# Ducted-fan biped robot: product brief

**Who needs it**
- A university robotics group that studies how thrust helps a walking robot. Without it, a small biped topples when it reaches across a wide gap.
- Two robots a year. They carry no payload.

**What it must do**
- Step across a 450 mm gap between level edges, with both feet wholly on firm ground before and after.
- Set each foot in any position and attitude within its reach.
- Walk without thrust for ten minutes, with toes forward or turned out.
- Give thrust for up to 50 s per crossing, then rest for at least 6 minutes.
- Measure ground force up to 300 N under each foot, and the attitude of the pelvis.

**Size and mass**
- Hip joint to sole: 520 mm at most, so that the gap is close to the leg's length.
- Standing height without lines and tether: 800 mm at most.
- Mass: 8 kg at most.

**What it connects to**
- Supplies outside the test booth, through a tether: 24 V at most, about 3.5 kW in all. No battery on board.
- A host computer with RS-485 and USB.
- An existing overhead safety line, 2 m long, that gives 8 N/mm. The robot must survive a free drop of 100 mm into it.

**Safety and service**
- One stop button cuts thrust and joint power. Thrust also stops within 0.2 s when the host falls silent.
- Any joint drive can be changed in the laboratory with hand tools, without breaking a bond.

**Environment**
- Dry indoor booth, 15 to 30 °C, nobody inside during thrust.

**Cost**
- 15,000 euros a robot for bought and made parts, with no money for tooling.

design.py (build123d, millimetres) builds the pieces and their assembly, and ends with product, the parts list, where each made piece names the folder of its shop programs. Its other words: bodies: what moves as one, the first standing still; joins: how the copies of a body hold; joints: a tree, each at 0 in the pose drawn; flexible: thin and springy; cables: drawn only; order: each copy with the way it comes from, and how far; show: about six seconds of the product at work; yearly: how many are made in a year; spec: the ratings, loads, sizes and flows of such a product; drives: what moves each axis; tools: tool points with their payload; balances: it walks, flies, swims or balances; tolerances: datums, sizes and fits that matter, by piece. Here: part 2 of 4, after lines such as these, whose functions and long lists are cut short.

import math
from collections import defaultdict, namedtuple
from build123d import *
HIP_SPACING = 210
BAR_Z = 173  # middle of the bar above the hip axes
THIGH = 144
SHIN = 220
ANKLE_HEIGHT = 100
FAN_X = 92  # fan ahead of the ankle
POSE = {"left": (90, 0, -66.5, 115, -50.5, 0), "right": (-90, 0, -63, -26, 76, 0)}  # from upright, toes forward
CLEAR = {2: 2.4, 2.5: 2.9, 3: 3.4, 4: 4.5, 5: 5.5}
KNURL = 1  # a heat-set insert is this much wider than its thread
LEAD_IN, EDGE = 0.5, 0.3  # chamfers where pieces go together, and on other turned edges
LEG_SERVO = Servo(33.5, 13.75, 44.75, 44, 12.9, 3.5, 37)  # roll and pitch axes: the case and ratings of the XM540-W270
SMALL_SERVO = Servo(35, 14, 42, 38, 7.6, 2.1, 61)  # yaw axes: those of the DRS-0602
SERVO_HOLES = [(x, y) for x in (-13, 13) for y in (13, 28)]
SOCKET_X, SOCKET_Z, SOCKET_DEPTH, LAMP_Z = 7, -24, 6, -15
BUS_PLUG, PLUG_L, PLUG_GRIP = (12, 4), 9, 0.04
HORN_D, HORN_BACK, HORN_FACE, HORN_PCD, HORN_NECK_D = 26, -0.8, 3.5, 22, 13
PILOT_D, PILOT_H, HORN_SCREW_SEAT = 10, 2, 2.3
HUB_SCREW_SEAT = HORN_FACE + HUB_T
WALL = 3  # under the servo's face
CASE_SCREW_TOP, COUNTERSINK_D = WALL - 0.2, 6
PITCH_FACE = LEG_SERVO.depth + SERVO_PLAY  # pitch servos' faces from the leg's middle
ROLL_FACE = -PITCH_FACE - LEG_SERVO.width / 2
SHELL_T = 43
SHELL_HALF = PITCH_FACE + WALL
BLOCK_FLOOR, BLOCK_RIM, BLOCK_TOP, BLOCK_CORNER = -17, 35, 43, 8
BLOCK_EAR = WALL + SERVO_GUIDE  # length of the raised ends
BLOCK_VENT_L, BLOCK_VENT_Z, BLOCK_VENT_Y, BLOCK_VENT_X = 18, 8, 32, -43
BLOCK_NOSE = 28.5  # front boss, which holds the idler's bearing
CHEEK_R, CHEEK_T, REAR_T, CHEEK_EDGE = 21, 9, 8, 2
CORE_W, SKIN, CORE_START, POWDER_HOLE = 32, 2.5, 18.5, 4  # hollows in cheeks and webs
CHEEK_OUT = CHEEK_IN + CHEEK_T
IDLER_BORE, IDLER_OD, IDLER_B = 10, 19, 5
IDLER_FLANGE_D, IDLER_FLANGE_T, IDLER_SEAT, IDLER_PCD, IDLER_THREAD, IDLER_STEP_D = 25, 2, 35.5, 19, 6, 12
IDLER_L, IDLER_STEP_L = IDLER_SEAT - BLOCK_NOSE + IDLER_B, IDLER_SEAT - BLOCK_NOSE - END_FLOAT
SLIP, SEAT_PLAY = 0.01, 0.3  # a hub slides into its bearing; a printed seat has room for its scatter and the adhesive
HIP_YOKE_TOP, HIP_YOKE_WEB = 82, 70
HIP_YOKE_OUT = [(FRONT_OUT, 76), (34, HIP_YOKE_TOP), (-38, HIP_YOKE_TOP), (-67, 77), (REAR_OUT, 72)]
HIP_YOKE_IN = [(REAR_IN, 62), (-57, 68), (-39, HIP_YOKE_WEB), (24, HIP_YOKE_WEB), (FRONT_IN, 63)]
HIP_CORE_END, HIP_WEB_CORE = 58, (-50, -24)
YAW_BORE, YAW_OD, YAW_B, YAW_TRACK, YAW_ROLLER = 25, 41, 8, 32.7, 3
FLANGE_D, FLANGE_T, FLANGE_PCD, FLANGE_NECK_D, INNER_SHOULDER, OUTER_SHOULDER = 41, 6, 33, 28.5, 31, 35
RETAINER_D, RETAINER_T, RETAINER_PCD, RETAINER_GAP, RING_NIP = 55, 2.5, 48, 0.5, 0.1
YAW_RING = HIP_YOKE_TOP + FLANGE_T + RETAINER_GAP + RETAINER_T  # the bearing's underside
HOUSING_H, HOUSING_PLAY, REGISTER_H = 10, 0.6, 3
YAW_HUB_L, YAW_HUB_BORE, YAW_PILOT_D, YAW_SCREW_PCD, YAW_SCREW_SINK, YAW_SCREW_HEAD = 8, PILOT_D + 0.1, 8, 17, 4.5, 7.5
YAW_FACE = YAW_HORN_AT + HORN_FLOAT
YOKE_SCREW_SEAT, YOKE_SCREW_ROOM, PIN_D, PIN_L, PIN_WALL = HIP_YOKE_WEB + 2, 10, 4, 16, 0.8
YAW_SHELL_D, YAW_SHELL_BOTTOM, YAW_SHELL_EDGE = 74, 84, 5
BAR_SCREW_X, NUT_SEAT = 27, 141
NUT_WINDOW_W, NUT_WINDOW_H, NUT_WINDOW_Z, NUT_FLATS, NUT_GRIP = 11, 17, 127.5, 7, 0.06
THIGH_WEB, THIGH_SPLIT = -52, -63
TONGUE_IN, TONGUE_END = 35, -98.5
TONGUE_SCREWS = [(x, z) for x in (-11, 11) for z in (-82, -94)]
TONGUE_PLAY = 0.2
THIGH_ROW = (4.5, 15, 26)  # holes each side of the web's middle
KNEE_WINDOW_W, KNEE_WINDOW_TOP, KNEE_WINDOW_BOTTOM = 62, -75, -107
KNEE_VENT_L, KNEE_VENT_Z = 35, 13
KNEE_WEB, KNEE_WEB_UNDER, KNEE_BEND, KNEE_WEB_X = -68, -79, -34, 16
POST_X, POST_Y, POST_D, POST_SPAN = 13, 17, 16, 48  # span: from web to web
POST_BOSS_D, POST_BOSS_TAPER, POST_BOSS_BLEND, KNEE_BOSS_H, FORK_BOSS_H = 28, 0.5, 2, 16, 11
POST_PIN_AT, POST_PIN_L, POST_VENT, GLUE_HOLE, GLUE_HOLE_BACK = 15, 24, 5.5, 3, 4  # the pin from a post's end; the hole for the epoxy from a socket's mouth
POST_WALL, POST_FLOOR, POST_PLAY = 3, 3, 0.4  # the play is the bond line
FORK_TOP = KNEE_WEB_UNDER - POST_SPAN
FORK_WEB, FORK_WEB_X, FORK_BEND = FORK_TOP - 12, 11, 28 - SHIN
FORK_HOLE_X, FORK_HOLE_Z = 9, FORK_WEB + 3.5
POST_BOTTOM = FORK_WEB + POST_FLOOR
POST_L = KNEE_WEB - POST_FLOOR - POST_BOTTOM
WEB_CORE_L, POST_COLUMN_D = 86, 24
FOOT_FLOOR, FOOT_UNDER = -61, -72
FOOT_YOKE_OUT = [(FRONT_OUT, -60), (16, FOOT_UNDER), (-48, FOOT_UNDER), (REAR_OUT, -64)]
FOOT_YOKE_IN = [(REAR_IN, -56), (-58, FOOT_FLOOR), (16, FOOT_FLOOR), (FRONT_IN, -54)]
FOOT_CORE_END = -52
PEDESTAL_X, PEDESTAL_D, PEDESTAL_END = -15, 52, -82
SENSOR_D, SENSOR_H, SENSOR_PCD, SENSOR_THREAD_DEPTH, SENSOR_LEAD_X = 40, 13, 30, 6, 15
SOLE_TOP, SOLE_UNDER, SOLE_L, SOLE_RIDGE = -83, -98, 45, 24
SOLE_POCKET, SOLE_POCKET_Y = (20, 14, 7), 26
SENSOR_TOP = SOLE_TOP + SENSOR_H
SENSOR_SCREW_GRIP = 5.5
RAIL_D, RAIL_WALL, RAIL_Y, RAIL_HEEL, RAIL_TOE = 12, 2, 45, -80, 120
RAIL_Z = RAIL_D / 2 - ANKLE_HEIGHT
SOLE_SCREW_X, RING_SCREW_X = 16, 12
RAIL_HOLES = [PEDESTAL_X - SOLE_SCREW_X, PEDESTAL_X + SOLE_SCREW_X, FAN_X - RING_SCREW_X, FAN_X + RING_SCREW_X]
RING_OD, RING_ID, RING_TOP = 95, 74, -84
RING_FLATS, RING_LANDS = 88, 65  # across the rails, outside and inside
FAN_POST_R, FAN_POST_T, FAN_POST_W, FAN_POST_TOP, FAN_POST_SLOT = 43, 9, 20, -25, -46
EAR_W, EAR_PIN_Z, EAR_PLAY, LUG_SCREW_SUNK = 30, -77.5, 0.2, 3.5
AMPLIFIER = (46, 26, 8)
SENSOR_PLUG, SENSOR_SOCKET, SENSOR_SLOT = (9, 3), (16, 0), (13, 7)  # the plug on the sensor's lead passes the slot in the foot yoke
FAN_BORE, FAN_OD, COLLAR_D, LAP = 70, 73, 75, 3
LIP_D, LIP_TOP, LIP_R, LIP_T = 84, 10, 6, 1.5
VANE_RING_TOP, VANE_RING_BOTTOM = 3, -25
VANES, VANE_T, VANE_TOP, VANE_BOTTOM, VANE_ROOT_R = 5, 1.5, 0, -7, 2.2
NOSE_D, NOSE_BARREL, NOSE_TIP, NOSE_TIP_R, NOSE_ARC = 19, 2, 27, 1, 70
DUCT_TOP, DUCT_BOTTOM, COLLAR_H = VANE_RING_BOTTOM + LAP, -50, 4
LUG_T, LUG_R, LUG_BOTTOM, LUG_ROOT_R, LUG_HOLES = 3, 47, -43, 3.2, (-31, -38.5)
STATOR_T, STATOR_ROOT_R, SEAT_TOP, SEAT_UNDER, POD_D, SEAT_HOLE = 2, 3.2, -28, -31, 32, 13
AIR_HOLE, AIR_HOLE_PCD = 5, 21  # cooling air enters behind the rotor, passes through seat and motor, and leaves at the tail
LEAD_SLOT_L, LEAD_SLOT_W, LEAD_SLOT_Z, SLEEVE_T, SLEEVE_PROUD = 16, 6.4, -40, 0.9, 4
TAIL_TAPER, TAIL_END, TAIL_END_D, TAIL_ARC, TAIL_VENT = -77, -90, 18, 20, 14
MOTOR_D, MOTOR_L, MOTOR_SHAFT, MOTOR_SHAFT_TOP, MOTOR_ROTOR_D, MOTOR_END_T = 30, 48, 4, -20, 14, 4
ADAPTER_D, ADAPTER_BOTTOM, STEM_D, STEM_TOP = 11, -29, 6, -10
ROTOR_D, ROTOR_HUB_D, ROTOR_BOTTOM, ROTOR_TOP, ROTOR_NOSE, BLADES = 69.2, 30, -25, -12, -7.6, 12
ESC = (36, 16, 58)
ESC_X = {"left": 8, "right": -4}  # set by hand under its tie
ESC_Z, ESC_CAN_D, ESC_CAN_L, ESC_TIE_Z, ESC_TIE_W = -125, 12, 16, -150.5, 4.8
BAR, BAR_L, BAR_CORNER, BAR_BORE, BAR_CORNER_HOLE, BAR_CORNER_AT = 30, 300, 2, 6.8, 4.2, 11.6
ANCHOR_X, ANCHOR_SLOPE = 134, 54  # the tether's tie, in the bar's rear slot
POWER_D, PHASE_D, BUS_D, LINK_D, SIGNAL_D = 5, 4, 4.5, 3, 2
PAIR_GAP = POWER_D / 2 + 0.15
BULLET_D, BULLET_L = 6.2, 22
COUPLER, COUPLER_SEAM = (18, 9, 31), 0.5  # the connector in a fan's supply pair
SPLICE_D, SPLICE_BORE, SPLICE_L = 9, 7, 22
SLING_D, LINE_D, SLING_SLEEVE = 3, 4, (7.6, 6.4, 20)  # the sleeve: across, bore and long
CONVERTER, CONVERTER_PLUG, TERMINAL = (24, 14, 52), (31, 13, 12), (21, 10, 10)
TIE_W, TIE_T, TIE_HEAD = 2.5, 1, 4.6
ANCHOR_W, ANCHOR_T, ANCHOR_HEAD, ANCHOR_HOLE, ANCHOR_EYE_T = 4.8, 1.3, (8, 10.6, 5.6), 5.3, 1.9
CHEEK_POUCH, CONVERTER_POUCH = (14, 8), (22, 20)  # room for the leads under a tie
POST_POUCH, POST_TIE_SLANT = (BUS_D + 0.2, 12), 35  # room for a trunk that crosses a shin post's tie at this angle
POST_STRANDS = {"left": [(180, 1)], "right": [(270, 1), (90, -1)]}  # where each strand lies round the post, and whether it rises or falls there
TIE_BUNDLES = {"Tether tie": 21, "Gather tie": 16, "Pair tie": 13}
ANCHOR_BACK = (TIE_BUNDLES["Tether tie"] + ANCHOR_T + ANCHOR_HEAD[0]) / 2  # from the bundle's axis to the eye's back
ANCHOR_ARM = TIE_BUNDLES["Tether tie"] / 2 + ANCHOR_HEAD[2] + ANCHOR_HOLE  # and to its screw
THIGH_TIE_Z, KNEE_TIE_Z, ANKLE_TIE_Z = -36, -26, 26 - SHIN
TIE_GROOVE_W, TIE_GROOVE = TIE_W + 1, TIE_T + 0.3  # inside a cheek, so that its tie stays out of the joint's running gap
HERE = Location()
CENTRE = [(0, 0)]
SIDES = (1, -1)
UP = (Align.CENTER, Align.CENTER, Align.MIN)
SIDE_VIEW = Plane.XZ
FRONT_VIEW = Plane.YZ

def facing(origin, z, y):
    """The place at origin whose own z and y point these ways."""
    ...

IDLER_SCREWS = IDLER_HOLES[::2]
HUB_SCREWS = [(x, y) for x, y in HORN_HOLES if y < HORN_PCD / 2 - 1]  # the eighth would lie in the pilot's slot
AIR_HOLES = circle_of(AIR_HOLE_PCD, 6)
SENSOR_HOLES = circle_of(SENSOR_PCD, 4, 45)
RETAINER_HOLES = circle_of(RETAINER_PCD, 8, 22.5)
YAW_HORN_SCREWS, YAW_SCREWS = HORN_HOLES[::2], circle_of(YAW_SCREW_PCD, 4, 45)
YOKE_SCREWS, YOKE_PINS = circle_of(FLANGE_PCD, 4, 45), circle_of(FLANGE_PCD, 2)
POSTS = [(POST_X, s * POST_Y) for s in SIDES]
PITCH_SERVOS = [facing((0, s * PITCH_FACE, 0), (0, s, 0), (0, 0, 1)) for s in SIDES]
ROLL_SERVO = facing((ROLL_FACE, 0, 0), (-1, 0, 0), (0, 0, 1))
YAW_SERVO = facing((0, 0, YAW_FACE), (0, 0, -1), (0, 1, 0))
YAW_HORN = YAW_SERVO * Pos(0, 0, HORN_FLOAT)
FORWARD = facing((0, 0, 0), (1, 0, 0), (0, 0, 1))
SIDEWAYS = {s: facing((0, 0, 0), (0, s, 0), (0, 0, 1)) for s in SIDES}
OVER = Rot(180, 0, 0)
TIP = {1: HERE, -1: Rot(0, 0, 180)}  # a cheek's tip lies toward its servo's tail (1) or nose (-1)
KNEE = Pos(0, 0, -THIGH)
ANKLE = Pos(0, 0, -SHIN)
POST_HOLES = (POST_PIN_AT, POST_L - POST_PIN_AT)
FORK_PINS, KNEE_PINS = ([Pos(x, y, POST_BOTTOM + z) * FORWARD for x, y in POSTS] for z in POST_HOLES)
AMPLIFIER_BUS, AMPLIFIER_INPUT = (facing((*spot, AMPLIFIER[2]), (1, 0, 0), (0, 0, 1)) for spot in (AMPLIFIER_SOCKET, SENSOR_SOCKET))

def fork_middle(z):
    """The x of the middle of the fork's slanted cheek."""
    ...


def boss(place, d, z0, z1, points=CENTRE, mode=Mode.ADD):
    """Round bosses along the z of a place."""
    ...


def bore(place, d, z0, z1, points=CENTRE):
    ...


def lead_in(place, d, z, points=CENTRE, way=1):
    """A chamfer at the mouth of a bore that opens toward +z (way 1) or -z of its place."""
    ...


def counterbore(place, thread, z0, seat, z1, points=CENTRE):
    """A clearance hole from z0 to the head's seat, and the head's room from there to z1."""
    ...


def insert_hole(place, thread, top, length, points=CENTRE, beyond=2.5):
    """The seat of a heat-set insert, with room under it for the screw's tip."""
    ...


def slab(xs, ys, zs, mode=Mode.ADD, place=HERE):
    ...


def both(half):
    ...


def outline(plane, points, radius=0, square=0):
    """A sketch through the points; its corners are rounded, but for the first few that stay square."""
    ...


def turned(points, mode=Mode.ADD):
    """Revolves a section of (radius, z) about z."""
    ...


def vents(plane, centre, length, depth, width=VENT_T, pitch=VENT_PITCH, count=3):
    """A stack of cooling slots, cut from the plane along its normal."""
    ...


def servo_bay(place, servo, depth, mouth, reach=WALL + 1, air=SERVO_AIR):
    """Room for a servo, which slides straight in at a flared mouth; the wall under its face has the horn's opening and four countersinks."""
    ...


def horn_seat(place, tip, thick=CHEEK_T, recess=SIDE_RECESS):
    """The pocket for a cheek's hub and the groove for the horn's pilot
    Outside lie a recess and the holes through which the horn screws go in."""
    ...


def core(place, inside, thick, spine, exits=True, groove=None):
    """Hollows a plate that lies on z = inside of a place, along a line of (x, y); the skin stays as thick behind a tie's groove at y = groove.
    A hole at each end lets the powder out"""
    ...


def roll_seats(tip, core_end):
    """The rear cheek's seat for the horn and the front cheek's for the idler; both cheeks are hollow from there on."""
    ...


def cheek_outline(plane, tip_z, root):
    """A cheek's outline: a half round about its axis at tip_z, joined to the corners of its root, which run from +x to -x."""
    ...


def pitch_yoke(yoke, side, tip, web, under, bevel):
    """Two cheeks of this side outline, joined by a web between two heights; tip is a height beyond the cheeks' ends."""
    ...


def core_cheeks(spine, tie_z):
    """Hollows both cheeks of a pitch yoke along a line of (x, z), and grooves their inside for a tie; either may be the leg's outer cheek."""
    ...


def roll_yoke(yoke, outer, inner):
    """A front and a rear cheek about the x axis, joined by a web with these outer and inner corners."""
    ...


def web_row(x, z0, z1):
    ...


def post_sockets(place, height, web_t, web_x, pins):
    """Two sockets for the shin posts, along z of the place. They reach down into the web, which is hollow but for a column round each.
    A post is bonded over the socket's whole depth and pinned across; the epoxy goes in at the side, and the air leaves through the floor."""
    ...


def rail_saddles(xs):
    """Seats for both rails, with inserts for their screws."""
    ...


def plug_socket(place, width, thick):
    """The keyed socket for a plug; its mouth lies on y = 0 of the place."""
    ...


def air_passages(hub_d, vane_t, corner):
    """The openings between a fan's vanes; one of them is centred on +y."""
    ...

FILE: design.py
def make_yaw_housing():
    """The bearing's underside lies on z = 0. The seat is a little shallow, so that the retainer presses the split ring shut"""
    r, seat, shoulder, c = RETAINER_D / 2, (YAW_OD + SLIP) / 2, OUTER_SHOULDER / 2, LEAD_IN
    with BuildPart() as housing:
        turned([(seat + c, RING_NIP), (r, RING_NIP), (r, HOUSING_H - c), (r - c, HOUSING_H), (shoulder, HOUSING_H), (shoulder, YAW_B), (seat, YAW_B), (seat, RING_NIP + c)])
        bore(HERE, CLEAR[3], 0, HOUSING_H, RETAINER_HOLES)
    return housing.part


def make_yaw_retainer():
    """Clamps the outer ring in the housing, and the housing to the shell's inserts"""
    with BuildPart() as retainer:
        boss(HERE, RETAINER_D, 0, RETAINER_T)
        bore(HERE, OUTER_SHOULDER, 0, RETAINER_T)
        bore(HERE, CLEAR[3], 0, RETAINER_T, RETAINER_HOLES)
    return retainer.part


def make_yaw_bearing_outer():
    """The V is the rollers' track."""
    track, half, middle, r, c = YAW_TRACK / 2 + 0.25, 0.707 * YAW_ROLLER, YAW_B / 2, YAW_OD / 2, 0.4
    with BuildPart() as ring:
        turned([(track, 0), (r - c, 0), (r, c), (r, YAW_B - c), (r - c, YAW_B), (track, YAW_B), (track, middle + half), (track + half, middle), (track, middle - half)])
    return ring.part


def make_yaw_bearing_inner():
    track, half, middle, r, c = YAW_TRACK / 2, 0.707 * YAW_ROLLER, YAW_B / 2, YAW_BORE / 2, 0.4
    with BuildPart() as ring:
        turned([(r, c), (r + c, 0), (track - 0.25, 0), (track - 0.25, middle - half), (track, middle - half), (track + half, middle), (track, middle + half),
                (track - 0.25, middle + half), (track - 0.25, YAW_B), (r + c, YAW_B), (r, YAW_B - c)])
    return ring.part


def race(inner, outer, width):
    with BuildPart() as ring:
        with BuildSketch(SIDE_VIEW) as section:
            with Locations(((inner + outer) / 4, width / 2)):
                Rectangle((outer - inner) / 2, width)
            chamfer(section.vertices(), 0.3)
        revolve(axis=Axis.Z)
    return ring.part


def make_idler_bearing_outer():
    return race(13, IDLER_OD, IDLER_B)


def make_idler_bearing_inner():
    return race(IDLER_BORE, 12.9, IDLER_B)


# ---------------------------------------------------------------- leg
def make_hip_yoke():
    with BuildPart() as yoke:
        roll_yoke(yoke, HIP_YOKE_OUT, HIP_YOKE_IN)
        roll_seats(-1, HIP_CORE_END)
        core(facing((0, 0, HIP_YOKE_WEB), (0, 0, 1), (1, 0, 0)), 0, HIP_YOKE_TOP - HIP_YOKE_WEB - 2, [(0, x) for x in HIP_WEB_CORE])
        bore(HERE, CLEAR[4], HIP_YOKE_WEB, HIP_YOKE_TOP, YOKE_SCREWS)
        bore(HERE, YOKE_SCREW_ROOM, HIP_YOKE_WEB - 1, YOKE_SCREW_SEAT, YOKE_SCREWS)
        bore(HERE, PIN_D, HIP_YOKE_WEB, HIP_YOKE_TOP, YOKE_PINS)
        lead_in(HERE, PIN_D, HIP_YOKE_TOP, YOKE_PINS)
    return yoke.part


def make_cross_block():
    """Holds two pitch servos back to back and the roll servo behind them, at the hip and at the ankle."""
    half, rear = SHELL_T / 2, ROLL_FACE - WALL
    trough = [(half, BLOCK_TOP), (-half, BLOCK_TOP), (-half, BLOCK_FLOOR), (half, BLOCK_FLOOR)]
    with BuildPart() as block:
        extrude(outline(SIDE_VIEW, trough, BLOCK_CORNER, square=2), SHELL_HALF, both=True)
        extrude(outline(FRONT_VIEW, trough, BLOCK_CORNER, square=2), -rear, dir=(-1, 0, 0))
        ear = SHELL_HALF - BLOCK_EAR
        notch = [(ear, BLOCK_TOP + 1), (-ear, BLOCK_TOP + 1), (3 - ear, BLOCK_RIM), (ear - 3, BLOCK_RIM)]
        extrude(outline(FRONT_VIEW.offset(rear + BLOCK_EAR), notch), half - rear, dir=(1, 0, 0), mode=Mode.SUBTRACT)
        fillet([e for e in block.edges() if abs(abs(e.center().Y) - SHELL_HALF) < 0.01 or abs(e.center().X - rear) < 0.01], 1.5)
        for place in (*PITCH_SERVOS, ROLL_SERVO):
            boss(place, 2 * CHEEK_R, 0, WALL)
        boss(FORWARD, 2 * CHEEK_R, half - 1, BLOCK_NOSE)
        for place in PITCH_SERVOS:
            servo_bay(place, LEG_SERVO, PITCH_FACE, BLOCK_TOP)
        servo_bay(ROLL_SERVO, LEG_SERVO, -ROLL_FACE, BLOCK_TOP)
        bore(FORWARD, IDLER_OD + SEAT_PLAY, BLOCK_NOSE - IDLER_B, BLOCK_NOSE)
        bore(FORWARD, IDLER_OD - 3, 0, BLOCK_NOSE)  # open to the bay, for the mandrel that lines the bearing up with the horn's opening
        lead_in(FORWARD, IDLER_OD + SEAT_PLAY, BLOCK_NOSE)
        for s in SIDES:
            for way in SIDES:
                vents(FRONT_VIEW, (s * BLOCK_VENT_Y, BLOCK_VENT_Z), BLOCK_VENT_L, way * (half + 1))
            vents(SIDE_VIEW, (BLOCK_VENT_X, BLOCK_VENT_Z), BLOCK_VENT_L, s * (half + 1))
    return block.part


def make_thigh_yoke():
    root = THIGH_SPLIT - 1
    with BuildPart() as yoke:
        pitch_yoke(yoke, cheek_outline(SIDE_VIEW, 0, [(CHEEK_R, root), (-CHEEK_R, root)]), CHEEK_R + 1, THIGH_WEB, THIGH_SPLIT, 8)
        core_cheeks([(0, -CORE_START), (0, THIGH_WEB + 8)], THIGH_TIE_Z)
        core(HERE, THIGH_SPLIT, THIGH_WEB - THIGH_SPLIT, [(0, y) for y in both(TONGUE_IN - 2)], exits=False)
        for s in SIDES:  # tongues inside the knee shell
            slab(both(LEG_SERVO.width / 2), (s * TONGUE_IN, s * (PITCH_FACE - TONGUE_PLAY)), (TONGUE_END, THIGH_SPLIT))
        chamfer(yoke.edges().group_by(Axis.Z)[0], LEAD_IN)
        for place in PITCH_SERVOS:
            horn_seat(place, 1)
        for s in SIDES:
            insert_hole(SIDEWAYS[s], 3, PITCH_FACE - TONGUE_PLAY, 6, TONGUE_SCREWS, beyond=5)
        bore(HERE, 4.5, THIGH_SPLIT, THIGH_WEB, [(0, s * y) for s in SIDES for y in THIGH_ROW])
    return yoke.part


def make_knee_shell():
    """In the thigh's axes; it takes the two knee servos from the top."""
    half = SHELL_T / 2
    with BuildPart() as shell:
        with BuildSketch(SIDE_VIEW), Locations((0, -THIGH)):
            Circle(half)
            Rectangle(SHELL_T, THIGH + THIGH_SPLIT, align=(Align.CENTER, Align.MIN))
        extrude(amount=SHELL_HALF, both=True)
        fillet([e for e in shell.edges() if abs(e.center().Y) > SHELL_HALF - 0.01 and e.center().Z < THIGH_SPLIT - 1], CHEEK_EDGE)
        for place in PITCH_SERVOS:
            servo_bay(KNEE * place, LEG_SERVO, PITCH_FACE, THIGH + THIGH_SPLIT)
        with BuildSketch(FRONT_VIEW) as window:
            with Locations((0, (KNEE_WINDOW_TOP + KNEE_WINDOW_BOTTOM) / 2)):
                Rectangle(KNEE_WINDOW_W, KNEE_WINDOW_TOP - KNEE_WINDOW_BOTTOM)
            fillet(window.vertices().group_by(Axis.Y)[0], 5)
        extrude(amount=SHELL_T, both=True, mode=Mode.SUBTRACT)
        for s in SIDES:
            vents(FRONT_VIEW, (0, KNEE_VENT_Z - THIGH), KNEE_VENT_L, s * SHELL_T)
            bore(SIDEWAYS[s], CLEAR[3], PITCH_FACE, SHELL_HALF, TONGUE_SCREWS)
        vents(Plane(KNEE * Rot(0, 0, 90)), (0, 0), KNEE_VENT_L, -SHELL_T, count=1)
    return shell.part


def make_knee_yoke():
    front, rear, root = KNEE_WEB_X + CHEEK_R + 1, KNEE_WEB_X - CHEEK_R - 1, KNEE_WEB_UNDER - 1
    side = [(CHEEK_R, KNEE_BEND), (front, KNEE_WEB + 2), (front, root), (rear, root), (rear, KNEE_WEB + 2), (-CHEEK_R, KNEE_BEND)]
    with BuildPart() as yoke:
        pitch_yoke(yoke, cheek_outline(SIDE_VIEW, 0, side), CHEEK_R + 1, KNEE_WEB, KNEE_WEB_UNDER, 8)
        core_cheeks([(0, -CORE_START), (0, KNEE_BEND), (KNEE_WEB_X - 3, KNEE_WEB + 8)], KNEE_TIE_Z)
        for place in PITCH_SERVOS:
            horn_seat(place, 1)
        post_sockets(Pos(0, 0, KNEE_WEB_UNDER) * OVER, KNEE_BOSS_H, KNEE_WEB - KNEE_WEB_UNDER, KNEE_WEB_X, KNEE_PINS)
        web_row(POST_X, KNEE_WEB_UNDER + SKIN, KNEE_WEB)
    return yoke.part


def make_shin_post():
    """Its sockets, 24 and 20 deep, take the shin's moment on their walls: 2 MPa on one foot in the crouch, 7 at the knee's stall"""
    with BuildPart() as post:
        boss(HERE, POST_D, 0, POST_L)
        chamfer(post.edges().filter_by(GeomType.CIRCLE), LEAD_IN)
        bore(HERE, POST_D - 2 * POST_WALL, 0, POST_L)
        bore(FORWARD, PIN_D, *both(POST_D), [(0, z) for z in POST_HOLES])
    return post.part


def make_ankle_fork():
    """In the shin's axes."""
    root = FORK_TOP + 1
    side = [(CHEEK_R, FORK_BEND), (FORK_WEB_X + CHEEK_R, root), (FORK_WEB_X - CHEEK_R, root), (-CHEEK_R, FORK_BEND)]
    with BuildPart() as fork:
        pitch_yoke(fork, cheek_outline(SIDE_VIEW, -SHIN, side), -SHIN - CHEEK_R - 1, FORK_WEB, FORK_TOP, 6)
        core_cheeks([(0, CORE_START - SHIN), (fork_middle(FORK_WEB - 8), FORK_WEB - 8)], ANKLE_TIE_Z)
        for place in PITCH_SERVOS:
            horn_seat(ANKLE * place, -1)
        post_sockets(Pos(0, 0, FORK_TOP), FORK_BOSS_H, FORK_TOP - FORK_WEB, FORK_WEB_X, FORK_PINS)
        for s in SIDES:  # two holes in each end of the web, which let its powder out
            bore(SIDEWAYS[s], POWDER_HOLE, WEB_CORE_L / 2 - POWDER_HOLE, CHEEK_OUT, [(x - s * FORK_WEB_X, FORK_HOLE_Z) for x in both(FORK_HOLE_X)])
    return fork.part


def make_fan_controller():
    """A finned case with its capacitors toward the knee; the underside lies on y = 0."""
    width, height, length = ESC
    with BuildPart() as esc:
        slab(both(width / 2), (0, height), both(length / 2))
        fillet(esc.edges().filter_by(Axis.Z), 2.5)
        boss(HERE, ESC_CAN_D, length / 2, length / 2 + ESC_CAN_L, [(s * (ESC_CAN_D / 2 + 0.3), height / 2) for s in SIDES])
        fillet(esc.edges().group_by(Axis.Z)[-1], 1)
        for x in (-12, -8, 8, 12):
            slab((x - 0.8, x + 0.8), (height - 1.5, height), both(length / 2), Mode.SUBTRACT)
    return esc.part


# ---------------------------------------------------------------- foot
def make_foot_yoke():
    pedestal = Pos(PEDESTAL_X, 0, 0)
    with BuildPart() as yoke:
        roll_yoke(yoke, FOOT_YOKE_OUT, FOOT_YOKE_IN)
        boss(pedestal, PEDESTAL_D, PEDESTAL_END, FOOT_FLOOR - CHEEK_EDGE - 1)
        fillet(yoke.faces().sort_by(Axis.Z)[0].edges(), CHEEK_EDGE)
        roll_seats(1, FOOT_CORE_END)
        bore(pedestal, SENSOR_D + 1, PEDESTAL_END, SENSOR_TOP)
        lead_in(pedestal, SENSOR_D + 1, PEDESTAL_END, way=-1)
        counterbore(pedestal, 3, SENSOR_TOP, SENSOR_TOP + SENSOR_SCREW_GRIP, FOOT_FLOOR, SENSOR_HOLES)
        with BuildSketch(Plane.XY.offset(SENSOR_TOP)), Locations((PEDESTAL_X + SENSOR_LEAD_X, 0)):
            SlotOverall(*SENSOR_SLOT, rotation=90)
        extrude(amount=FOOT_FLOOR - SENSOR_TOP, mode=Mode.SUBTRACT)
    return yoke.part


def make_force_sensor():
    with BuildPart() as sensor:
        boss(HERE, SENSOR_D, 0, SENSOR_H)
        chamfer(sensor.edges().filter_by(GeomType.CIRCLE), LEAD_IN)
        bore(HERE, 3, 0, SENSOR_THREAD_DEPTH, SENSOR_HOLES)
        bore(HERE, 3, SENSOR_H - SENSOR_THREAD_DEPTH, SENSOR_H, SENSOR_HOLES)
    return sensor.part


def make_sensor_amplifier():
    with BuildPart() as amplifier:
        Box(*AMPLIFIER, align=UP)
        fillet(amplifier.edges().filter_by(Axis.X), 2)
        plug_socket(AMPLIFIER_BUS, *BUS_PLUG)
        plug_socket(AMPLIFIER_INPUT, *SENSOR_PLUG)
    return amplifier.part


def make_sole_block():
    """Origin on the force sensor's axis, at the ankle's height."""
    edge = RAIL_Y - 2
    half = [(edge, SOLE_UNDER), (edge, RAIL_Z + RAIL_D / 2 + 1.5), (SOLE_RIDGE, SOLE_TOP)]
    with BuildPart() as block:
        extrude(outline(FRONT_VIEW, half + [(-y, z) for y, z in reversed(half)]), SOLE_L / 2, both=True)
        slab(both(SOLE_L / 2), (RAIL_Y - RAIL_D / 2 + 1, edge), (SOLE_UNDER, RAIL_Z), Mode.SUBTRACT)
        slab(both(SOLE_L / 2), (RAIL_D / 2 - RAIL_Y - 1, -edge), (SOLE_UNDER, RAIL_Z), Mode.SUBTRACT)
        rail_saddles(both(SOLE_SCREW_X))
        counterbore(OVER, 3, -SOLE_TOP, SENSOR_SCREW_GRIP - SOLE_TOP, -SOLE_UNDER, SENSOR_HOLES)
        with BuildSketch(Plane.XY.offset(SOLE_UNDER)), Locations(*[(0, y) for y in (0, *both(SOLE_POCKET_Y))]):
            RectangleRounded(*SOLE_POCKET[:2], 5)
        extrude(amount=SOLE_POCKET[2], mode=Mode.SUBTRACT)
    return block.part


def make_sole_rail():
    """Along x, in the foot's own lengths."""
    with BuildPart() as rail:
        boss(FORWARD, RAIL_D, RAIL_HEEL, RAIL_TOE)
        bore(FORWARD, RAIL_D - 2 * RAIL_WALL, RAIL_HEEL, RAIL_TOE)
        bore(SIDEWAYS[-1], CLEAR[3], *both(RAIL_D), [(x, 0) for x in RAIL_HOLES])
    return rail.part


def make_toe_ring():
    """Origin on the fan's axis, at the ankle's height."""
    with BuildPart() as ring:
        boss(HERE, RING_OD, SOLE_UNDER, RING_TOP)
        fillet(ring.edges().filter_by(GeomType.CIRCLE), 1.5)
        slab(both(RING_OD), both(RING_FLATS / 2), (SOLE_UNDER, RING_TOP), Mode.INTERSECT)
        for s in SIDES:
            with BuildSketch(SIDE_VIEW), Locations((s * FAN_POST_R, EAR_PIN_Z)):
                Circle(FAN_POST_T / 2)
                Rectangle(FAN_POST_T, EAR_PIN_Z - SOLE_UNDER, align=(Align.CENTER, Align.MAX))
            extrude(amount=EAR_W / 2, both=True)
        slab(both(RING_OD), both(FAN_POST_W / 2 + EAR_PLAY), (RING_TOP, 0), Mode.SUBTRACT)
        with BuildSketch(Plane.XY.offset(SOLE_UNDER)):  # wider than the jet, but for the lands of the rails' inserts
            Circle(RING_ID / 2)
            Rectangle(RING_ID, RING_LANDS, mode=Mode.INTERSECT)
        extrude(amount=RING_TOP - SOLE_UNDER, mode=Mode.SUBTRACT)
        for s in SIDES:
            slab(both(RING_OD), (s * (RAIL_Y - RAIL_D / 2 + 1), s * RAIL_Y), (SOLE_UNDER, RAIL_Z), Mode.SUBTRACT)
        rail_saddles(both(RING_SCREW_X))
        for turn in (0, 180):
            pin = Rot(0, 0, turn) * Pos(FAN_POST_R, 0, EAR_PIN_Z) * SIDEWAYS[1]
            bore(pin, CLEAR[3], *both(EAR_W / 2))
            insert_hole(pin * OVER, 3, EAR_W / 2, 4, beyond=0)
    return ring.part


def make_fan_post():
    """The front post, in the fan's axes; the rear one is the same piece turned round."""
    lugs = [(-FAN_POST_R, z) for z in LUG_HOLES]
    inside, slot = FAN_POST_R - FAN_POST_T / 2, LUG_T / 2 + EAR_PLAY
    with BuildPart() as post:
        slab((inside, inside + FAN_POST_T), both(FAN_POST_W / 2), (RING_TOP, FAN_POST_TOP))
        fillet(post.edges().filter_by(Axis.Y).group_by(Axis.Z)[-1], 2.5)
        mouth = [(inside + FAN_POST_T, slot), (inside + 1, slot), (inside, slot + 1)]
        extrude(outline(Plane.XY.offset(FAN_POST_SLOT), mouth + [(x, -y) for x, y in reversed(mouth)]), FAN_POST_TOP - FAN_POST_SLOT, dir=(0, 0, 1), mode=Mode.SUBTRACT)
        counterbore(SIDEWAYS[1], 3, -FAN_POST_W / 2, FAN_POST_W / 2 - LUG_SCREW_SUNK, FAN_POST_W / 2, lugs)
        insert_hole(SIDEWAYS[-1], 3, FAN_POST_W / 2, 6, [(FAN_POST_R, z) for z in LUG_HOLES], beyond=0)
        bore(SIDEWAYS[1], CLEAR[3], *both(FAN_POST_W / 2), [(-FAN_POST_R, EAR_PIN_Z)])
    return post.part

# ---------------------------------------------------------------- fan: the parts of the bought unit, without its own screws
def make_fan_lip():
    r, waist, bottom = FAN_BORE / 2, LIP_TOP - LIP_R, VANE_RING_TOP - LAP
    crest, cove = r + LIP_R, r + LIP_R - COLLAR_D / 2
    with BuildPart() as lip:
        with BuildSketch(SIDE_VIEW):
            with BuildLine():
                Polyline((crest, LIP_TOP), (LIP_D / 2, LIP_TOP), (LIP_D / 2, LIP_TOP - LIP_T), (crest, LIP_TOP - LIP_T))
                RadiusArc((crest, LIP_TOP - LIP_T), (COLLAR_D / 2, LIP_TOP - LIP_T - cove), -cove)
                Polyline((COLLAR_D / 2, LIP_TOP - LIP_T - cove), (COLLAR_D / 2, bottom), (FAN_OD / 2, bottom), (FAN_OD / 2, VANE_RING_TOP), (r, VANE_RING_TOP), (r, waist))
                RadiusArc((r, waist), (crest, LIP_TOP), LIP_R)
            make_face()
        revolve(axis=Axis.Z)
    return lip.part


def make_vane_ring():
    with BuildPart() as ring:
        boss(HERE, FAN_OD, VANE_RING_BOTTOM, VANE_RING_TOP)
        chamfer(ring.edges().filter_by(GeomType.CIRCLE), EDGE)
        bore(HERE, FAN_BORE, VANE_TOP, VANE_RING_TOP)
        bore(HERE, FAN_BORE, VANE_RING_BOTTOM, VANE_BOTTOM)
        extrude(air_passages(NOSE_D, VANE_T, VANE_ROOT_R), VANE_BOTTOM, mode=Mode.SUBTRACT)
    return ring.part


def make_nose_cone():
    r = NOSE_D / 2
    with BuildPart() as nose:
        with BuildSketch(SIDE_VIEW):
            with BuildLine():
                Polyline((NOSE_TIP_R, NOSE_TIP), (0, NOSE_TIP), (0, VANE_TOP), (r, VANE_TOP), (r, NOSE_BARREL))
                RadiusArc((r, NOSE_BARREL), (NOSE_TIP_R, NOSE_TIP), -NOSE_ARC)
            make_face()
        revolve(axis=Axis.Z)
    return nose.part


def make_fan_duct():
    collar = DUCT_TOP - COLLAR_H
    with BuildPart() as duct:
        with BuildSketch(Plane.XY.offset(LUG_BOTTOM)) as lugs:
            Circle(FAN_OD / 2)
            Rectangle(3 * LUG_R, LUG_T)
            fillet(lugs.vertices().filter_by(lambda v: abs(v.X) < LUG_R), LUG_ROOT_R)
            Circle(LUG_R, mode=Mode.INTERSECT)
        extrude(amount=collar - LUG_BOTTOM)
        boss(HERE, FAN_OD, DUCT_BOTTOM, LUG_BOTTOM)
        boss(HERE, COLLAR_D, collar, DUCT_TOP)
        bore(HERE, FAN_OD, VANE_RING_BOTTOM, DUCT_TOP)
        bore(HERE, FAN_BORE, SEAT_TOP, DUCT_TOP)
        extrude(air_passages(POD_D, STATOR_T, STATOR_ROOT_R), DUCT_BOTTOM, mode=Mode.SUBTRACT)
        bore(HERE, MOTOR_D, DUCT_BOTTOM, SEAT_UNDER)
        bore(HERE, SEAT_HOLE, SEAT_UNDER, SEAT_TOP)
        bore(HERE, AIR_HOLE, SEAT_UNDER, SEAT_TOP, AIR_HOLES)
        bore(SIDEWAYS[1], CLEAR[3], *both(LUG_T), [(s * FAN_POST_R, z) for s in SIDES for z in LUG_HOLES])
        extrude(lead_slot(0), FAN_OD, mode=Mode.SUBTRACT)
    return duct.part


def lead_slot(y, wall=0):
    """The slot for the motor's leads lies along the flow."""
    with BuildSketch(Plane(SIDEWAYS[1]).offset(y)) as slot, Locations((0, LEAD_SLOT_Z)):
        SlotOverall(LEAD_SLOT_L - 2 * wall, LEAD_SLOT_W - 2 * wall, rotation=90)
    return slot.sketch


def make_lead_sleeve():
    length = (FAN_OD - MOTOR_D) / 2 + SLEEVE_PROUD
    with BuildPart() as sleeve:
        extrude(lead_slot(MOTOR_D / 2), length)
        extrude(lead_slot(MOTOR_D / 2, SLEEVE_T), length, mode=Mode.SUBTRACT)
    return sleeve.part


def make_motor_tail():
    """It grips the motor's can and stands in the jet."""
    r, can, vent = POD_D / 2, MOTOR_D / 2, TAIL_VENT / 2
    with BuildPart() as tail:
        with BuildSketch(SIDE_VIEW):
            with BuildLine():
                RadiusArc((r, TAIL_TAPER), (TAIL_END_D / 2, TAIL_END), TAIL_ARC)
                Polyline((TAIL_END_D / 2, TAIL_END), (vent, TAIL_END), (can - 1, SEAT_UNDER - MOTOR_L), (can, SEAT_UNDER - MOTOR_L), (can, DUCT_BOTTOM), (r, DUCT_BOTTOM), (r, TAIL_TAPER))
            make_face()
        revolve(axis=Axis.Z)
    return tail.part


def make_fan_motor_stator():
    """Can and windings, with the cooling air's way through them; the front face bears on the seat."""
    end = SEAT_UNDER - MOTOR_L
    with BuildPart() as stator:
        boss(HERE, MOTOR_D, end, SEAT_UNDER)
        chamfer(stator.edges().filter_by(GeomType.CIRCLE), LEAD_IN)
        bore(HERE, MOTOR_ROTOR_D + 0.6, end + MOTOR_END_T, SEAT_UNDER - MOTOR_END_T)
        bore(HERE, MOTOR_SHAFT + 0.04, end, SEAT_UNDER)
        bore(HERE, AIR_HOLE, end, SEAT_UNDER, AIR_HOLES)
    return stator.part


def make_fan_motor_rotor():
    with BuildPart() as rotor:
        boss(HERE, MOTOR_SHAFT, SEAT_UNDER - MOTOR_L + 0.5, MOTOR_SHAFT_TOP)
        boss(HERE, MOTOR_ROTOR_D, SEAT_UNDER - MOTOR_L + MOTOR_END_T + 0.05, SEAT_UNDER - MOTOR_END_T - 0.05)
    return rotor.part


def make_rotor_adapter():
    with BuildPart() as adapter:
        turned([(0, ADAPTER_BOTTOM), (ADAPTER_D / 2, ADAPTER_BOTTOM), (ADAPTER_D / 2, ROTOR_BOTTOM), (STEM_D / 2, ROTOR_BOTTOM), (STEM_D / 2, STEM_TOP), (0, STEM_TOP)])
        bore(HERE, MOTOR_SHAFT, ADAPTER_BOTTOM, MOTOR_SHAFT_TOP)
    return adapter.part


def make_fan_rotor():
    """Its hub is faired into the nose."""
    middle, hub = (ROTOR_TOP + ROTOR_BOTTOM) / 2, ROTOR_HUB_D / 2
    with BuildPart() as blade:
        for radius, chord, thick, angle in ((hub - 1.4, 13, 1.4, 62), (ROTOR_D / 2 + 0.5, 17, 0.9, 34)):
            with BuildSketch(FRONT_VIEW.offset(radius)), Locations((0, middle)):
                Rectangle(chord, thick, rotation=angle)
        loft(ruled=True)
        boss(HERE, ROTOR_D, ROTOR_BOTTOM, ROTOR_TOP, mode=Mode.INTERSECT)
    with BuildPart() as rotor:
        turned([(0, ROTOR_BOTTOM), (hub, ROTOR_BOTTOM), (hub, ROTOR_TOP), (NOSE_D / 2, ROTOR_NOSE), (0, ROTOR_NOSE)])
        with PolarLocations(0, BLADES):
            add(blade.part)
        bore(HERE, STEM_D, ROTOR_BOTTOM, STEM_TOP)
    return rotor.part


# ---------------------------------------------------------------- on the cables
def flat_tie(edge, thick, pouch, tail=TIE_HEAD, shift=0, width=TIE_W):
    """Drawn round a flat piece, whose outer face lies on y = 0, and what lies on that face."""
    right, left, height = shift + pouch[0] / 2, shift - pouch[0] / 2, pouch[1]
    loop = outline(Plane.XY, [(edge, -thick), (max(edge, right), 0), (right, height), (left, height), (min(-edge, left), 0), (-edge, -thick)], CHEEK_EDGE)
    with BuildPart() as tie:
        with BuildSketch():
            add(loop)
            offset(amount=TIE_T)
        extrude(amount=width / 2, both=True)
        slab((edge, edge + TIE_HEAD), (-TIE_HEAD - 2, -2), both(width / 2 + TIE_T))
        slab((edge, edge + tail), (-TIE_T - 4, -4), both(width / 2))
        extrude(loop, width, both=True, mode=Mode.SUBTRACT)
    return tie.part


def make_cheek_tie():
    return flat_tie(CHEEK_R, CHEEK_T - TIE_GROOVE, CHEEK_POUCH, tail=10)


def make_converter_tie():
    return flat_tie(CONVERTER[0] / 2, CONVERTER[1], CONVERTER_POUCH, shift=2)


def make_foot_tie():
    return flat_tie(CHEEK_R, FOOT_FLOOR - FOOT_UNDER, AMPLIFIER[1:], tail=10)


def make_controller_tie(leg):
    return flat_tie(CHEEK_R + 0.5, CHEEK_T, ESC[:2], shift=ESC_X[leg] - fork_middle(ESC_TIE_Z), width=ESC_TIE_W)


def make_round_tie(bundle):
    with BuildPart() as tie:
        boss(HERE, bundle + 2 * TIE_T, *both(TIE_W / 2))
        slab((bundle / 2, bundle / 2 + TIE_HEAD), both(TIE_HEAD / 2), both(TIE_HEAD / 2))
        slab((bundle / 2, bundle / 2 + 10), both(TIE_T / 2), both(TIE_W / 2))
        bore(HERE, bundle, *both(TIE_HEAD))
    return tie.part


def make_post_tie(leg):
    """Drawn tight round a shin post and the ankle trunk's strands"""
    r, (height, width) = POST_D / 2, POST_POUCH
    with BuildSketch() as loop:
        Circle(r)
        with Locations(*[Rot(0, 0, turn) for turn, _ in POST_STRANDS[leg]]):
            add(outline(Plane.XY, [(0, r), (0, -r), (r / 2, -r), (r + height, -width / 2), (r + height, width / 2), (r / 2, r)], CHEEK_EDGE, square=2))
    with BuildPart() as tie:
        with BuildSketch():
            add(loop.sketch)
            offset(amount=TIE_T)
        extrude(amount=TIE_W / 2, both=True)
        slab((r, r + TIE_HEAD), both(TIE_HEAD / 2), both(TIE_HEAD / 2))
        extrude(loop.sketch, TIE_HEAD, both=True, mode=Mode.SUBTRACT)
    return tie.part


def make_anchor_tie():
    """A tie with a screw eye. The bundle runs along y; the head lies toward -x and -z, and the eye's back is flush with it."""
    r, (length, width, height) = TIE_BUNDLES["Tether tie"] / 2, ANCHOR_HEAD
    with BuildPart() as tie:
        with BuildSketch(SIDE_VIEW):
            Circle(r + ANCHOR_T)
            Rectangle(r + ANCHOR_T, r + ANCHOR_T, align=Align.MAX)
            Circle(r, mode=Mode.SUBTRACT)
            Rectangle(r, r, align=Align.MAX, mode=Mode.SUBTRACT)
        extrude(amount=ANCHOR_W / 2, both=True)
        slab((-ANCHOR_BACK, length - ANCHOR_BACK), both(width / 2), (-r - height, -r))
        with BuildSketch(FRONT_VIEW.offset(-ANCHOR_BACK)), Locations((0, -ANCHOR_ARM)):
            Circle(ANCHOR_HOLE)
            Rectangle(1.4 * ANCHOR_HOLE, ANCHOR_HOLE + 1, align=(Align.CENTER, Align.MIN))
            Circle(ANCHOR_HOLE / 2, mode=Mode.SUBTRACT)
        extrude(amount=ANCHOR_EYE_T)
    return tie.part


def make_coupler():
    """The keyed two-pole connector in a fan's supply pair."""
    width, thick, length = COUPLER
    with BuildPart() as coupler:
        with BuildSketch() as section:
            Rectangle(width, thick)
            chamfer(section.vertices().group_by(Axis.X)[0], 2.5)  # the key
            SlotCenterToCenter(2 * PAIR_GAP, POWER_D, mode=Mode.SUBTRACT)
        extrude(amount=length)
        for s in SIDES:
            slab(both(width), (s * (thick / 2 - COUPLER_SEAM), s * thick), ((length - COUPLER_SEAM) / 2, (length + COUPLER_SEAM) / 2), Mode.SUBTRACT)
    return coupler.part


def make_trunk_splice():
    """The sleeve over the crimps where a trunk parts into one lead for each servo"""
    with BuildPart() as splice:
        boss(HERE, SPLICE_D, 0, SPLICE_L)
        fillet(splice.edges().filter_by(GeomType.CIRCLE), 0.8)
        bore(HERE, SPLICE_BORE, 0, SPLICE_L)
    return splice.part


def make_sling_sleeve():
    """It covers the stitches of the sling's eyes, and of its joint with the line."""
    across, inside, length = SLING_SLEEVE
    with BuildPart() as sleeve:
        boss(HERE, across, 0, length)
        fillet(sleeve.edges().filter_by(GeomType.CIRCLE), EDGE)
        bore(HERE, inside, 0, length)
    return sleeve.part


def make_bullet():
    """Half of a 4 mm bullet connector."""
    with BuildPart() as bullet:
        boss(HERE, BULLET_D, 0, BULLET_L)
        chamfer(bullet.edges().filter_by(GeomType.CIRCLE), LEAD_IN)
        bore(HERE, PHASE_D + 0.2, 0, BULLET_L)
    return bullet.part


def make_serial_converter():
    """It hangs in line in its lead; at the -z end is its nine-pole plug, with a screw each side."""
    width, thick, length = CONVERTER
    with BuildPart() as converter:
        slab(both(width / 2), both(thick / 2), both(length / 2))
        fillet(converter.edges(), CHEEK_EDGE)
        slab(both(width / 2 - 3), both(CONVERTER_PLUG[1] / 2), (-length / 2 - CONVERTER_PLUG[2], -length / 2))
        slab(both(CONVERTER_PLUG[0] / 2), both(CONVERTER_PLUG[1] / 2), (-length / 2 - 5, -length / 2 - 3))
        boss(HERE, 4.5, -length / 2 - 9, -length / 2 - 0.5, [(x, 0) for x in both(CONVERTER_PLUG[0] / 2 - 3)])
        for s in SIDES:  # lamps
            boss(SIDEWAYS[s], 3, thick / 2, thick / 2 + 0.6, [(0, length / 2 - 12)])
    return converter.part


def make_converter_terminal():
    """The terminal block on the converter's plug, in the converter's axes."""
    width, thick, length = TERMINAL
    top = -CONVERTER[2] / 2 - CONVERTER_PLUG[2]
    with BuildPart() as terminal:
        slab(both(width / 2), both(thick / 2), (top - length, top))
        for s in SIDES:
            bore(SIDEWAYS[s], 3.4, thick / 2 - 2, thick / 2, [(x, top - length / 2) for x in (-7.5, -2.5, 2.5, 7.5)])
    return terminal.part


# ---------------------------------------------------------------- standard parts
CAP_HEADS = {2: (3.8, 2, 1.5), 2.5: (4.5, 2.5, 2), 3: (5.5, 3, 2.5), 4: (7, 4, 3), 5: (8.5, 5, 4)}  # ISO 4762: diameter, height, key
BUTTON_HEADS = {2.5: (4.7, 1.4, 1.5), 3: (5.7, 1.65, 2), 4: (7.6, 2.2, 2.5), 5: (9.5, 2.75, 3)}  # ISO 7380
SUNK_HEADS = {2.5: (5.6, 1.55, 1.5)}  # ISO 10642
YOKE_SCREW_L, YOKE_SCREW_FLANGE = 16, (9.2, 0.8)  # ISO 7380-2 M4


def make_screw(standard, d, length):
    r, tip = d / 2, 0.12 * d
    shank = [(0, -length), (r - tip, -length), (r, tip - length), (r, 0)]
    if standard == "ISO4762":
        head, height, key = CAP_HEADS[d]
        top = [(head / 2, 0), (head / 2, 0.9 * height), (0.45 * head, height), (0, height)]
    elif standard == "ISO7380":
        head, height, key = BUTTON_HEADS[d]
        top = [(head / 2, 0), (head / 2, 0.15 * height), (0.42 * head, 0.55 * height), (0.65 * key, height), (0, height)]
    else:
        head, sunk, key = SUNK_HEADS[d]
        shank, height, top = shank[:-1] + [(r, -sunk)], 0, [(head / 2, 0), (0, 0)]
    with BuildPart() as screw:
        turned(shank + top)
        with BuildSketch(Plane.XY.offset(height)):
            RegularPolygon(key / 2, 6, major_radius=False)
        extrude(amount=-0.55 * (height or d), mode=Mode.SUBTRACT)
    return screw.part


def make_yoke_screw():
    """A button head whose flange spreads the load on the nylon."""
    with BuildPart() as screw:
        add(make_screw("ISO7380", 4, YOKE_SCREW_L))
        boss(HERE, YOKE_SCREW_FLANGE[0], 0, YOKE_SCREW_FLANGE[1])
    return screw.part


def make_spring_pin(length):
    """ISO 8752, as it sits in its hole; it runs down from z = 0."""
    with BuildPart() as pin:
        boss(HERE, PIN_D, -length, 0)
        chamfer(pin.edges().filter_by(GeomType.CIRCLE), PIN_WALL / 2)
        bore(HERE, PIN_D - 2 * PIN_WALL, -length, 0)
        slab(both(0.24), (-PIN_D, 0), (-length, 0), Mode.SUBTRACT)
    return pin.part


def make_insert(d, length):
    with BuildPart() as insert:
        boss(HERE, d + KNURL, -length, 0)
        bore(HERE, d, -length, 0)
    return insert.part


def make_nut():
    """ISO 10511 M4, with a nylon ring."""
    with BuildPart() as nut:
        with BuildSketch():
            RegularPolygon(NUT_FLATS / 2, 6, major_radius=False)
            Circle(2, mode=Mode.SUBTRACT)
        extrude(amount=3.2)
        turned([(2, 3.2), (3.3, 3.2), (2.8, 5), (2, 5)])
    return nut.part


# Every screw in a metal thread or an insert is set with removable thread locker; the bar screws have locking nuts.
SCREWS = {  # standard, thread, length
    "Case screw": ("ISO10642", 2.5, 8), "Centre screw": ("ISO4762", 3, 8), "Horn screw": ("ISO4762", 2.5, 8), "Yaw screw": ("ISO4762", 4, 20),
    "Idler screw": ("ISO7380", 2.5, 6), "Retainer screw": ("ISO7380", 3, 20), "Tongue screw": ("ISO7380", 3, 10),
    "Sensor screw": ("ISO4762", 3, 10), "Rail screw": ("ISO7380", 3, 18), "Ear screw": ("ISO4762", 3, 30), "Lug screw": ("ISO4762", 3, 16), "Anchor screw": ("ISO7380", 5, 10),
    "Bar screw": ("ISO4762", 4, 45), "Holder screw": ("ISO7380", 5, 10), "Board screw": ("ISO4762", 2, 6), "Pelvis sensor screw": ("ISO4762", 2.5, 6),
}
INSERTS = {"Insert M2": (2, 4), "Insert M2.5": (2.5, 4), "Insert M3 short": (3, 4), "Insert M3": (3, 6)}


# ---------------------------------------------------------------- the pose
LINKS = ("hip yoke", "hip block", "thigh", "shin", "ankle block", "foot")
JOINT_AXES = ((0, 0, 1), (1, 0, 0), (0, 1, 0), (0, 1, 0), (0, 1, 0), (1, 0, 0))
LEGS = {"left": -1, "right": 1}  # the pelvis faces +y
OUTER = {leg: -side for leg, side in LEGS.items()}  # along a link's own y


def leg_frames(leg):
    """Each link's place, from the point between the hips."""
    frame, frames = Pos(LEGS[leg] * HIP_SPACING / 2, 0, 0) * Rot(0, 0, 90), []
    for offset, axis, angle in zip((HERE, HERE, HERE, KNEE, ANKLE, HERE), JOINT_AXES, POSE[leg]):
        frame = frame * offset * Location((0, 0, 0), axis, angle)
        frames.append(frame)
    return frames


PELVIS = Pos(-HIP_SPACING / 2, 0, ANKLE_HEIGHT) * Rot(0, 0, 180) * leg_frames("left")[-1].inverse()
FRAMES = {"pelvis": PELVIS, **{f"{leg} {link}": PELVIS * frame for leg in LEGS for link, frame in zip(LINKS, leg_frames(leg))}}
FANS = {leg: Pos(FAN_X, 0, 0) * Rot(0, 0, 0 if leg == "left" else 180) for leg in LEGS}  # the leads leave on the leg's outer side
FRAMES.update({f"{leg} fan": FRAMES[f"{leg} foot"] * FANS[leg] for leg in LEGS})
ON_BAR = Pos(0, 0, BAR_Z)
ANCHOR = ON_BAR * Pos(ANCHOR_X, -BAR / 2, 0) * Rot(0, ANCHOR_SLOPE, 0) * Rot(0, 0, -90) * Pos(ANCHOR_BACK, 0, ANCHOR_ARM)  # its y runs down the tether


def point(place, at=(0, 0, 0)):
    return [round(v, 3) for v in (place * Pos(*at)).position]


def heading(place, way=(0, 0, 1)):
    return [round(v, 5) for v in (place * Pos(*way)).position - place.position]


# ---------------------------------------------------------------- copies, joins and order of assembly
PLACES, BODIES, JOINS, ORDER, DRIVERS = defaultdict(list), {body: [] for body in FRAMES}, [], [], defaultdict(list)


def put(piece, body, place=HERE):
    """One more copy of a piece, at a place in its body's axes."""
    PLACES[piece].append(FRAMES[body] * place)
    BODIES[body].append(f"{piece}-{len(PLACES[piece])}")
    return BODIES[body][-1]


def fit(steps, piece, body, places, travel, way=(0, 0, 1), pressed_in=None):
    """Copies that all come from one way, in their own axes, as one step."""
    places = places if isinstance(places, list) else [places]
    names = [put(piece, body, place) for place in places]
    steps.append({"put": names, "from": heading(FRAMES[body] * places[0], way), "travel": travel})
    JOINS.extend([name, pressed_in, "press"] for name in names if pressed_in)
    return names


def at(place, points, z):
    return [place * Pos(x, y, z) for x, y in points]


def screw_in(steps, piece, body, place, points, seat, clear=6):
    return fit(steps, piece, body, at(place, points, seat), SCREWS[piece][2] + clear)


def group(name, piece, body, place=HERE):
    """Starts a group that is built aside, on its first piece."""
    first = put(piece, body, place)
    return {"group": name, "steps": [{"put": [first]}]}, first


def join_group(steps, built, body, way, travel):
    ORDER.append(built)
    steps.append({"put": ["@" + built["group"]], "from": heading(FRAMES[body], way), "travel": travel})


def plug_in(steps, body, places, holder, piece="Bus plug"):
    fit(steps, piece, body, places, 8, (0, 1, 0), holder)


def fit_servo(steps, joint, case_body, case_place, output_body, output_place):
    """A servo slides in nose first and is screwed to the wall; its horn is pushed onto the serration from outside."""
    yaw = joint.endswith("yaw")
    kind, servo, reach = ("Yaw servo", SMALL_SERVO, YAW_FACE - YAW_SHELL_BOTTOM) if yaw else ("Servo", LEG_SERVO, 6)
    case, output = put(f"{kind} case", case_body, case_place), put(f"{kind} output", output_body, output_place)
    steps.append({"put": [case, output], "from": heading(FRAMES[case_body] * case_place, (0, 1, 0)), "travel": 100})
    screw_in(steps, "Case screw", case_body, case_place, SERVO_HOLES, CASE_SCREW_TOP, reach)
    fit(steps, "Horn", output_body, YAW_HORN if yaw else output_place, reach + 6, pressed_in=output)
    if not yaw:
        screw_in(steps, "Centre screw", output_body, output_place, CENTRE, HORN_SCREW_SEAT)
    plug_in(steps, case_body, [case_place * Pos(s * SOCKET_X, servo.tail, SOCKET_Z) for s in SIDES], case)
    DRIVERS[joint].append([case, output])


def bed_hubs(steps, body, places, tip, yoke):
    """The hubs are bedded in epoxy on a gauge that is 0.1 longer than the span over the horns, so the yoke slides on whatever its print's scatter."""
    for place in places:
        seat = place * TIP[tip] * Pos(0, 0, HORN_FACE)
        hub = put("Cheek hub", body, seat)
        steps.append({"put": [hub], "path": [heading(FRAMES[body] * seat, move) for move in ((0, 0, -10), (0, 2 * CHEEK_R, 0))]})
        JOINS.append([hub, yoke, "glue"])


def screw_to_horn(steps, body, place, tip):
    """The servo holds its horn at zero meanwhile."""
    screw_in(steps, "Horn screw", body, place * TIP[tip], HUB_SCREWS, HUB_SCREW_SEAT)


def build_block(leg, name, roll_body, pitch_body, pitch_place):
    body = f"{leg} {name} block"
    built, block = group(body, "Cross block", body)
    steps = built["steps"]
    seat = FORWARD * Pos(0, 0, BLOCK_NOSE - IDLER_B)
    rings = [put("Idler bearing outer", body, seat), put("Idler bearing inner", roll_body, seat)]
    steps.append({"put": rings, "from": heading(FRAMES[body] * seat), "travel": 8})
    JOINS.append([rings[0], block, "glue"])  # epoxy, on a mandrel through the horn's opening
    fit_servo(steps, f"{leg} {name} roll", body, ROLL_SERVO, roll_body, ROLL_SERVO)
    for place in PITCH_SERVOS:
        fit_servo(steps, f"{leg} {name} pitch", body, place, pitch_body, pitch_place * place)
    return built


def roll_yoke_group(body, piece, tip):
    built, yoke = group(body, piece, body)
    fit(built["steps"], "Insert M2.5", body, at(FORWARD, IDLER_SCREWS, IDLER_SEAT), 10, pressed_in=yoke)
    bed_hubs(built["steps"], body, [ROLL_SERVO], tip, yoke)
    return built, yoke


def fit_roll_hubs(steps, body, tip):
    screw_to_horn(steps, body, ROLL_SERVO, tip)
    fit(steps, "Idler hub", body, FORWARD * Pos(0, 0, IDLER_SEAT), IDLER_L + 6)
    screw_in(steps, "Idler screw", body, FORWARD, IDLER_SCREWS, IDLER_SEAT + IDLER_FLANGE_T)


def build_yaw(leg):
    """The retainer's screws are drawn tight last, when the bearing has centred itself on the servo's shaft."""
    body, hip = f"{leg} hip yoke", Pos(LEGS[leg] * HIP_SPACING / 2, 0, 0)
    built, shell = group(f"{leg} leg", "Yaw shell", "pelvis", hip)
    steps, deep, below, ring = built["steps"], YAW_FACE - YAW_SHELL_BOTTOM, (0, 0, -1), Pos(0, 0, YAW_RING)
    fit(steps, "Insert M3", "pelvis", at(hip * ring * OVER, RETAINER_HOLES, -HOUSING_H), deep, pressed_in=shell)
    for s in SIDES:
        nut = put("Bar nut", "pelvis", hip * Pos(s * BAR_SCREW_X, 0, NUT_SEAT) * OVER)
        steps.append({"put": [nut], "path": [heading(PELVIS, (0, 0, -10)), heading(PELVIS, (s * 20, 0, 0))]})
        JOINS.append([nut, shell, "press"])
    fit_servo(steps, f"{leg} hip yaw", "pelvis", hip * YAW_SERVO, body, YAW_SERVO)
    JOINS.append([*fit(steps, "Yaw cover", "pelvis", hip, 25, (0, 1, 0)), shell, "snap"])
    fit(steps, "Yaw hub", body, ring * Pos(0, 0, YAW_B), deep, below)
    screw_in(steps, "Horn screw", body, YAW_HORN, YAW_HORN_SCREWS, HUB_SCREW_SEAT, deep)
    fit(steps, "Yaw housing", "pelvis", hip * ring, deep, below)
    steps.append({"put": [put("Yaw bearing outer", "pelvis", hip * ring), put("Yaw bearing inner", body, ring)], "from": heading(PELVIS, below), "travel": deep})
    fit(steps, "Yaw retainer", "pelvis", hip * ring * OVER, 10)
    screw_in(steps, "Retainer screw", "pelvis", hip * ring * OVER, RETAINER_HOLES, RETAINER_T)
    flange = fit(steps, "Yoke flange", body, Pos(0, 0, HIP_YOKE_TOP), deep, below)[0]
    screw_in(steps, "Yaw screw", body, OVER, YAW_SCREWS, -HIP_YOKE_TOP - YAW_SCREW_SINK)
    pins = fit(steps, "Yoke pin", body, at(HERE, YOKE_PINS, HIP_YOKE_TOP + FLANGE_T), 10, below, flange)
    yoke_group, yoke = roll_yoke_group(body, "Hip yoke", -1)
    join_group(steps, yoke_group, body, below, PIN_L)
    JOINS.extend([pin, yoke, "press"] for pin in pins)
    fit(steps, "Yoke screw", body, at(OVER, YOKE_SCREWS, -YOKE_SCREW_SEAT), YOKE_SCREW_L + 6)
    return built


def build_thigh(steps, leg):
    body = f"{leg} thigh"
    built, yoke = group(f"{leg} thigh yoke", "Thigh yoke", body)
    for s in SIDES:
        fit(built["steps"], "Insert M3", body, at(SIDEWAYS[s], TONGUE_SCREWS, PITCH_FACE - TONGUE_PLAY), 8, pressed_in=yoke)
    bed_hubs(built["steps"], body, PITCH_SERVOS, 1, yoke)
    join_group(steps, built, body, (0, 0, -1), 70)
    for place in PITCH_SERVOS:
        screw_to_horn(steps, body, place, 1)
    built, _ = group(f"{leg} knee", "Knee shell", body)
    for place in PITCH_SERVOS:
        fit_servo(built["steps"], f"{leg} knee", body, KNEE * place, f"{leg} shin", place)
    join_group(steps, built, body, (0, 0, -1), 45)
    for s in SIDES:
        screw_in(steps, "Tongue screw", body, SIDEWAYS[s], TONGUE_SCREWS, SHELL_HALF)
    return yoke


def build_shin(steps, leg):
    """Yoke and fork stay on a gauge that holds their axes parallel until the posts' epoxy has set."""
    body = f"{leg} shin"
    built, yoke = group(body, "Knee yoke", body)
    fork_group, fork = group(f"{leg} fork", "Ankle fork", body)
    own = built["steps"]
    bed_hubs(own, body, PITCH_SERVOS, 1, yoke)
    bed_hubs(fork_group["steps"], body, [ANKLE * place for place in PITCH_SERVOS], -1, fork)
    posts = fit(own, "Shin post", body, at(HERE, POSTS, POST_BOTTOM), POST_L / 2, (0, 0, -1))
    join_group(own, fork_group, body, (0, 0, -1), POST_L / 2)
    for holder, places in ((yoke, KNEE_PINS), (fork, FORK_PINS)):
        pins = fit(own, "Post pin", body, [place * Pos(0, 0, POST_PIN_L / 2) for place in places], POST_BOSS_D + 4, pressed_in=holder)
        for pin, post in zip(pins, posts):
            JOINS.extend(([post, holder, "glue"], [pin, post, "press"]))
    join_group(steps, built, body, (0, 0, -1), 60)
    for place in PITCH_SERVOS:
        screw_to_horn(steps, body, place, 1)
    return yoke, fork
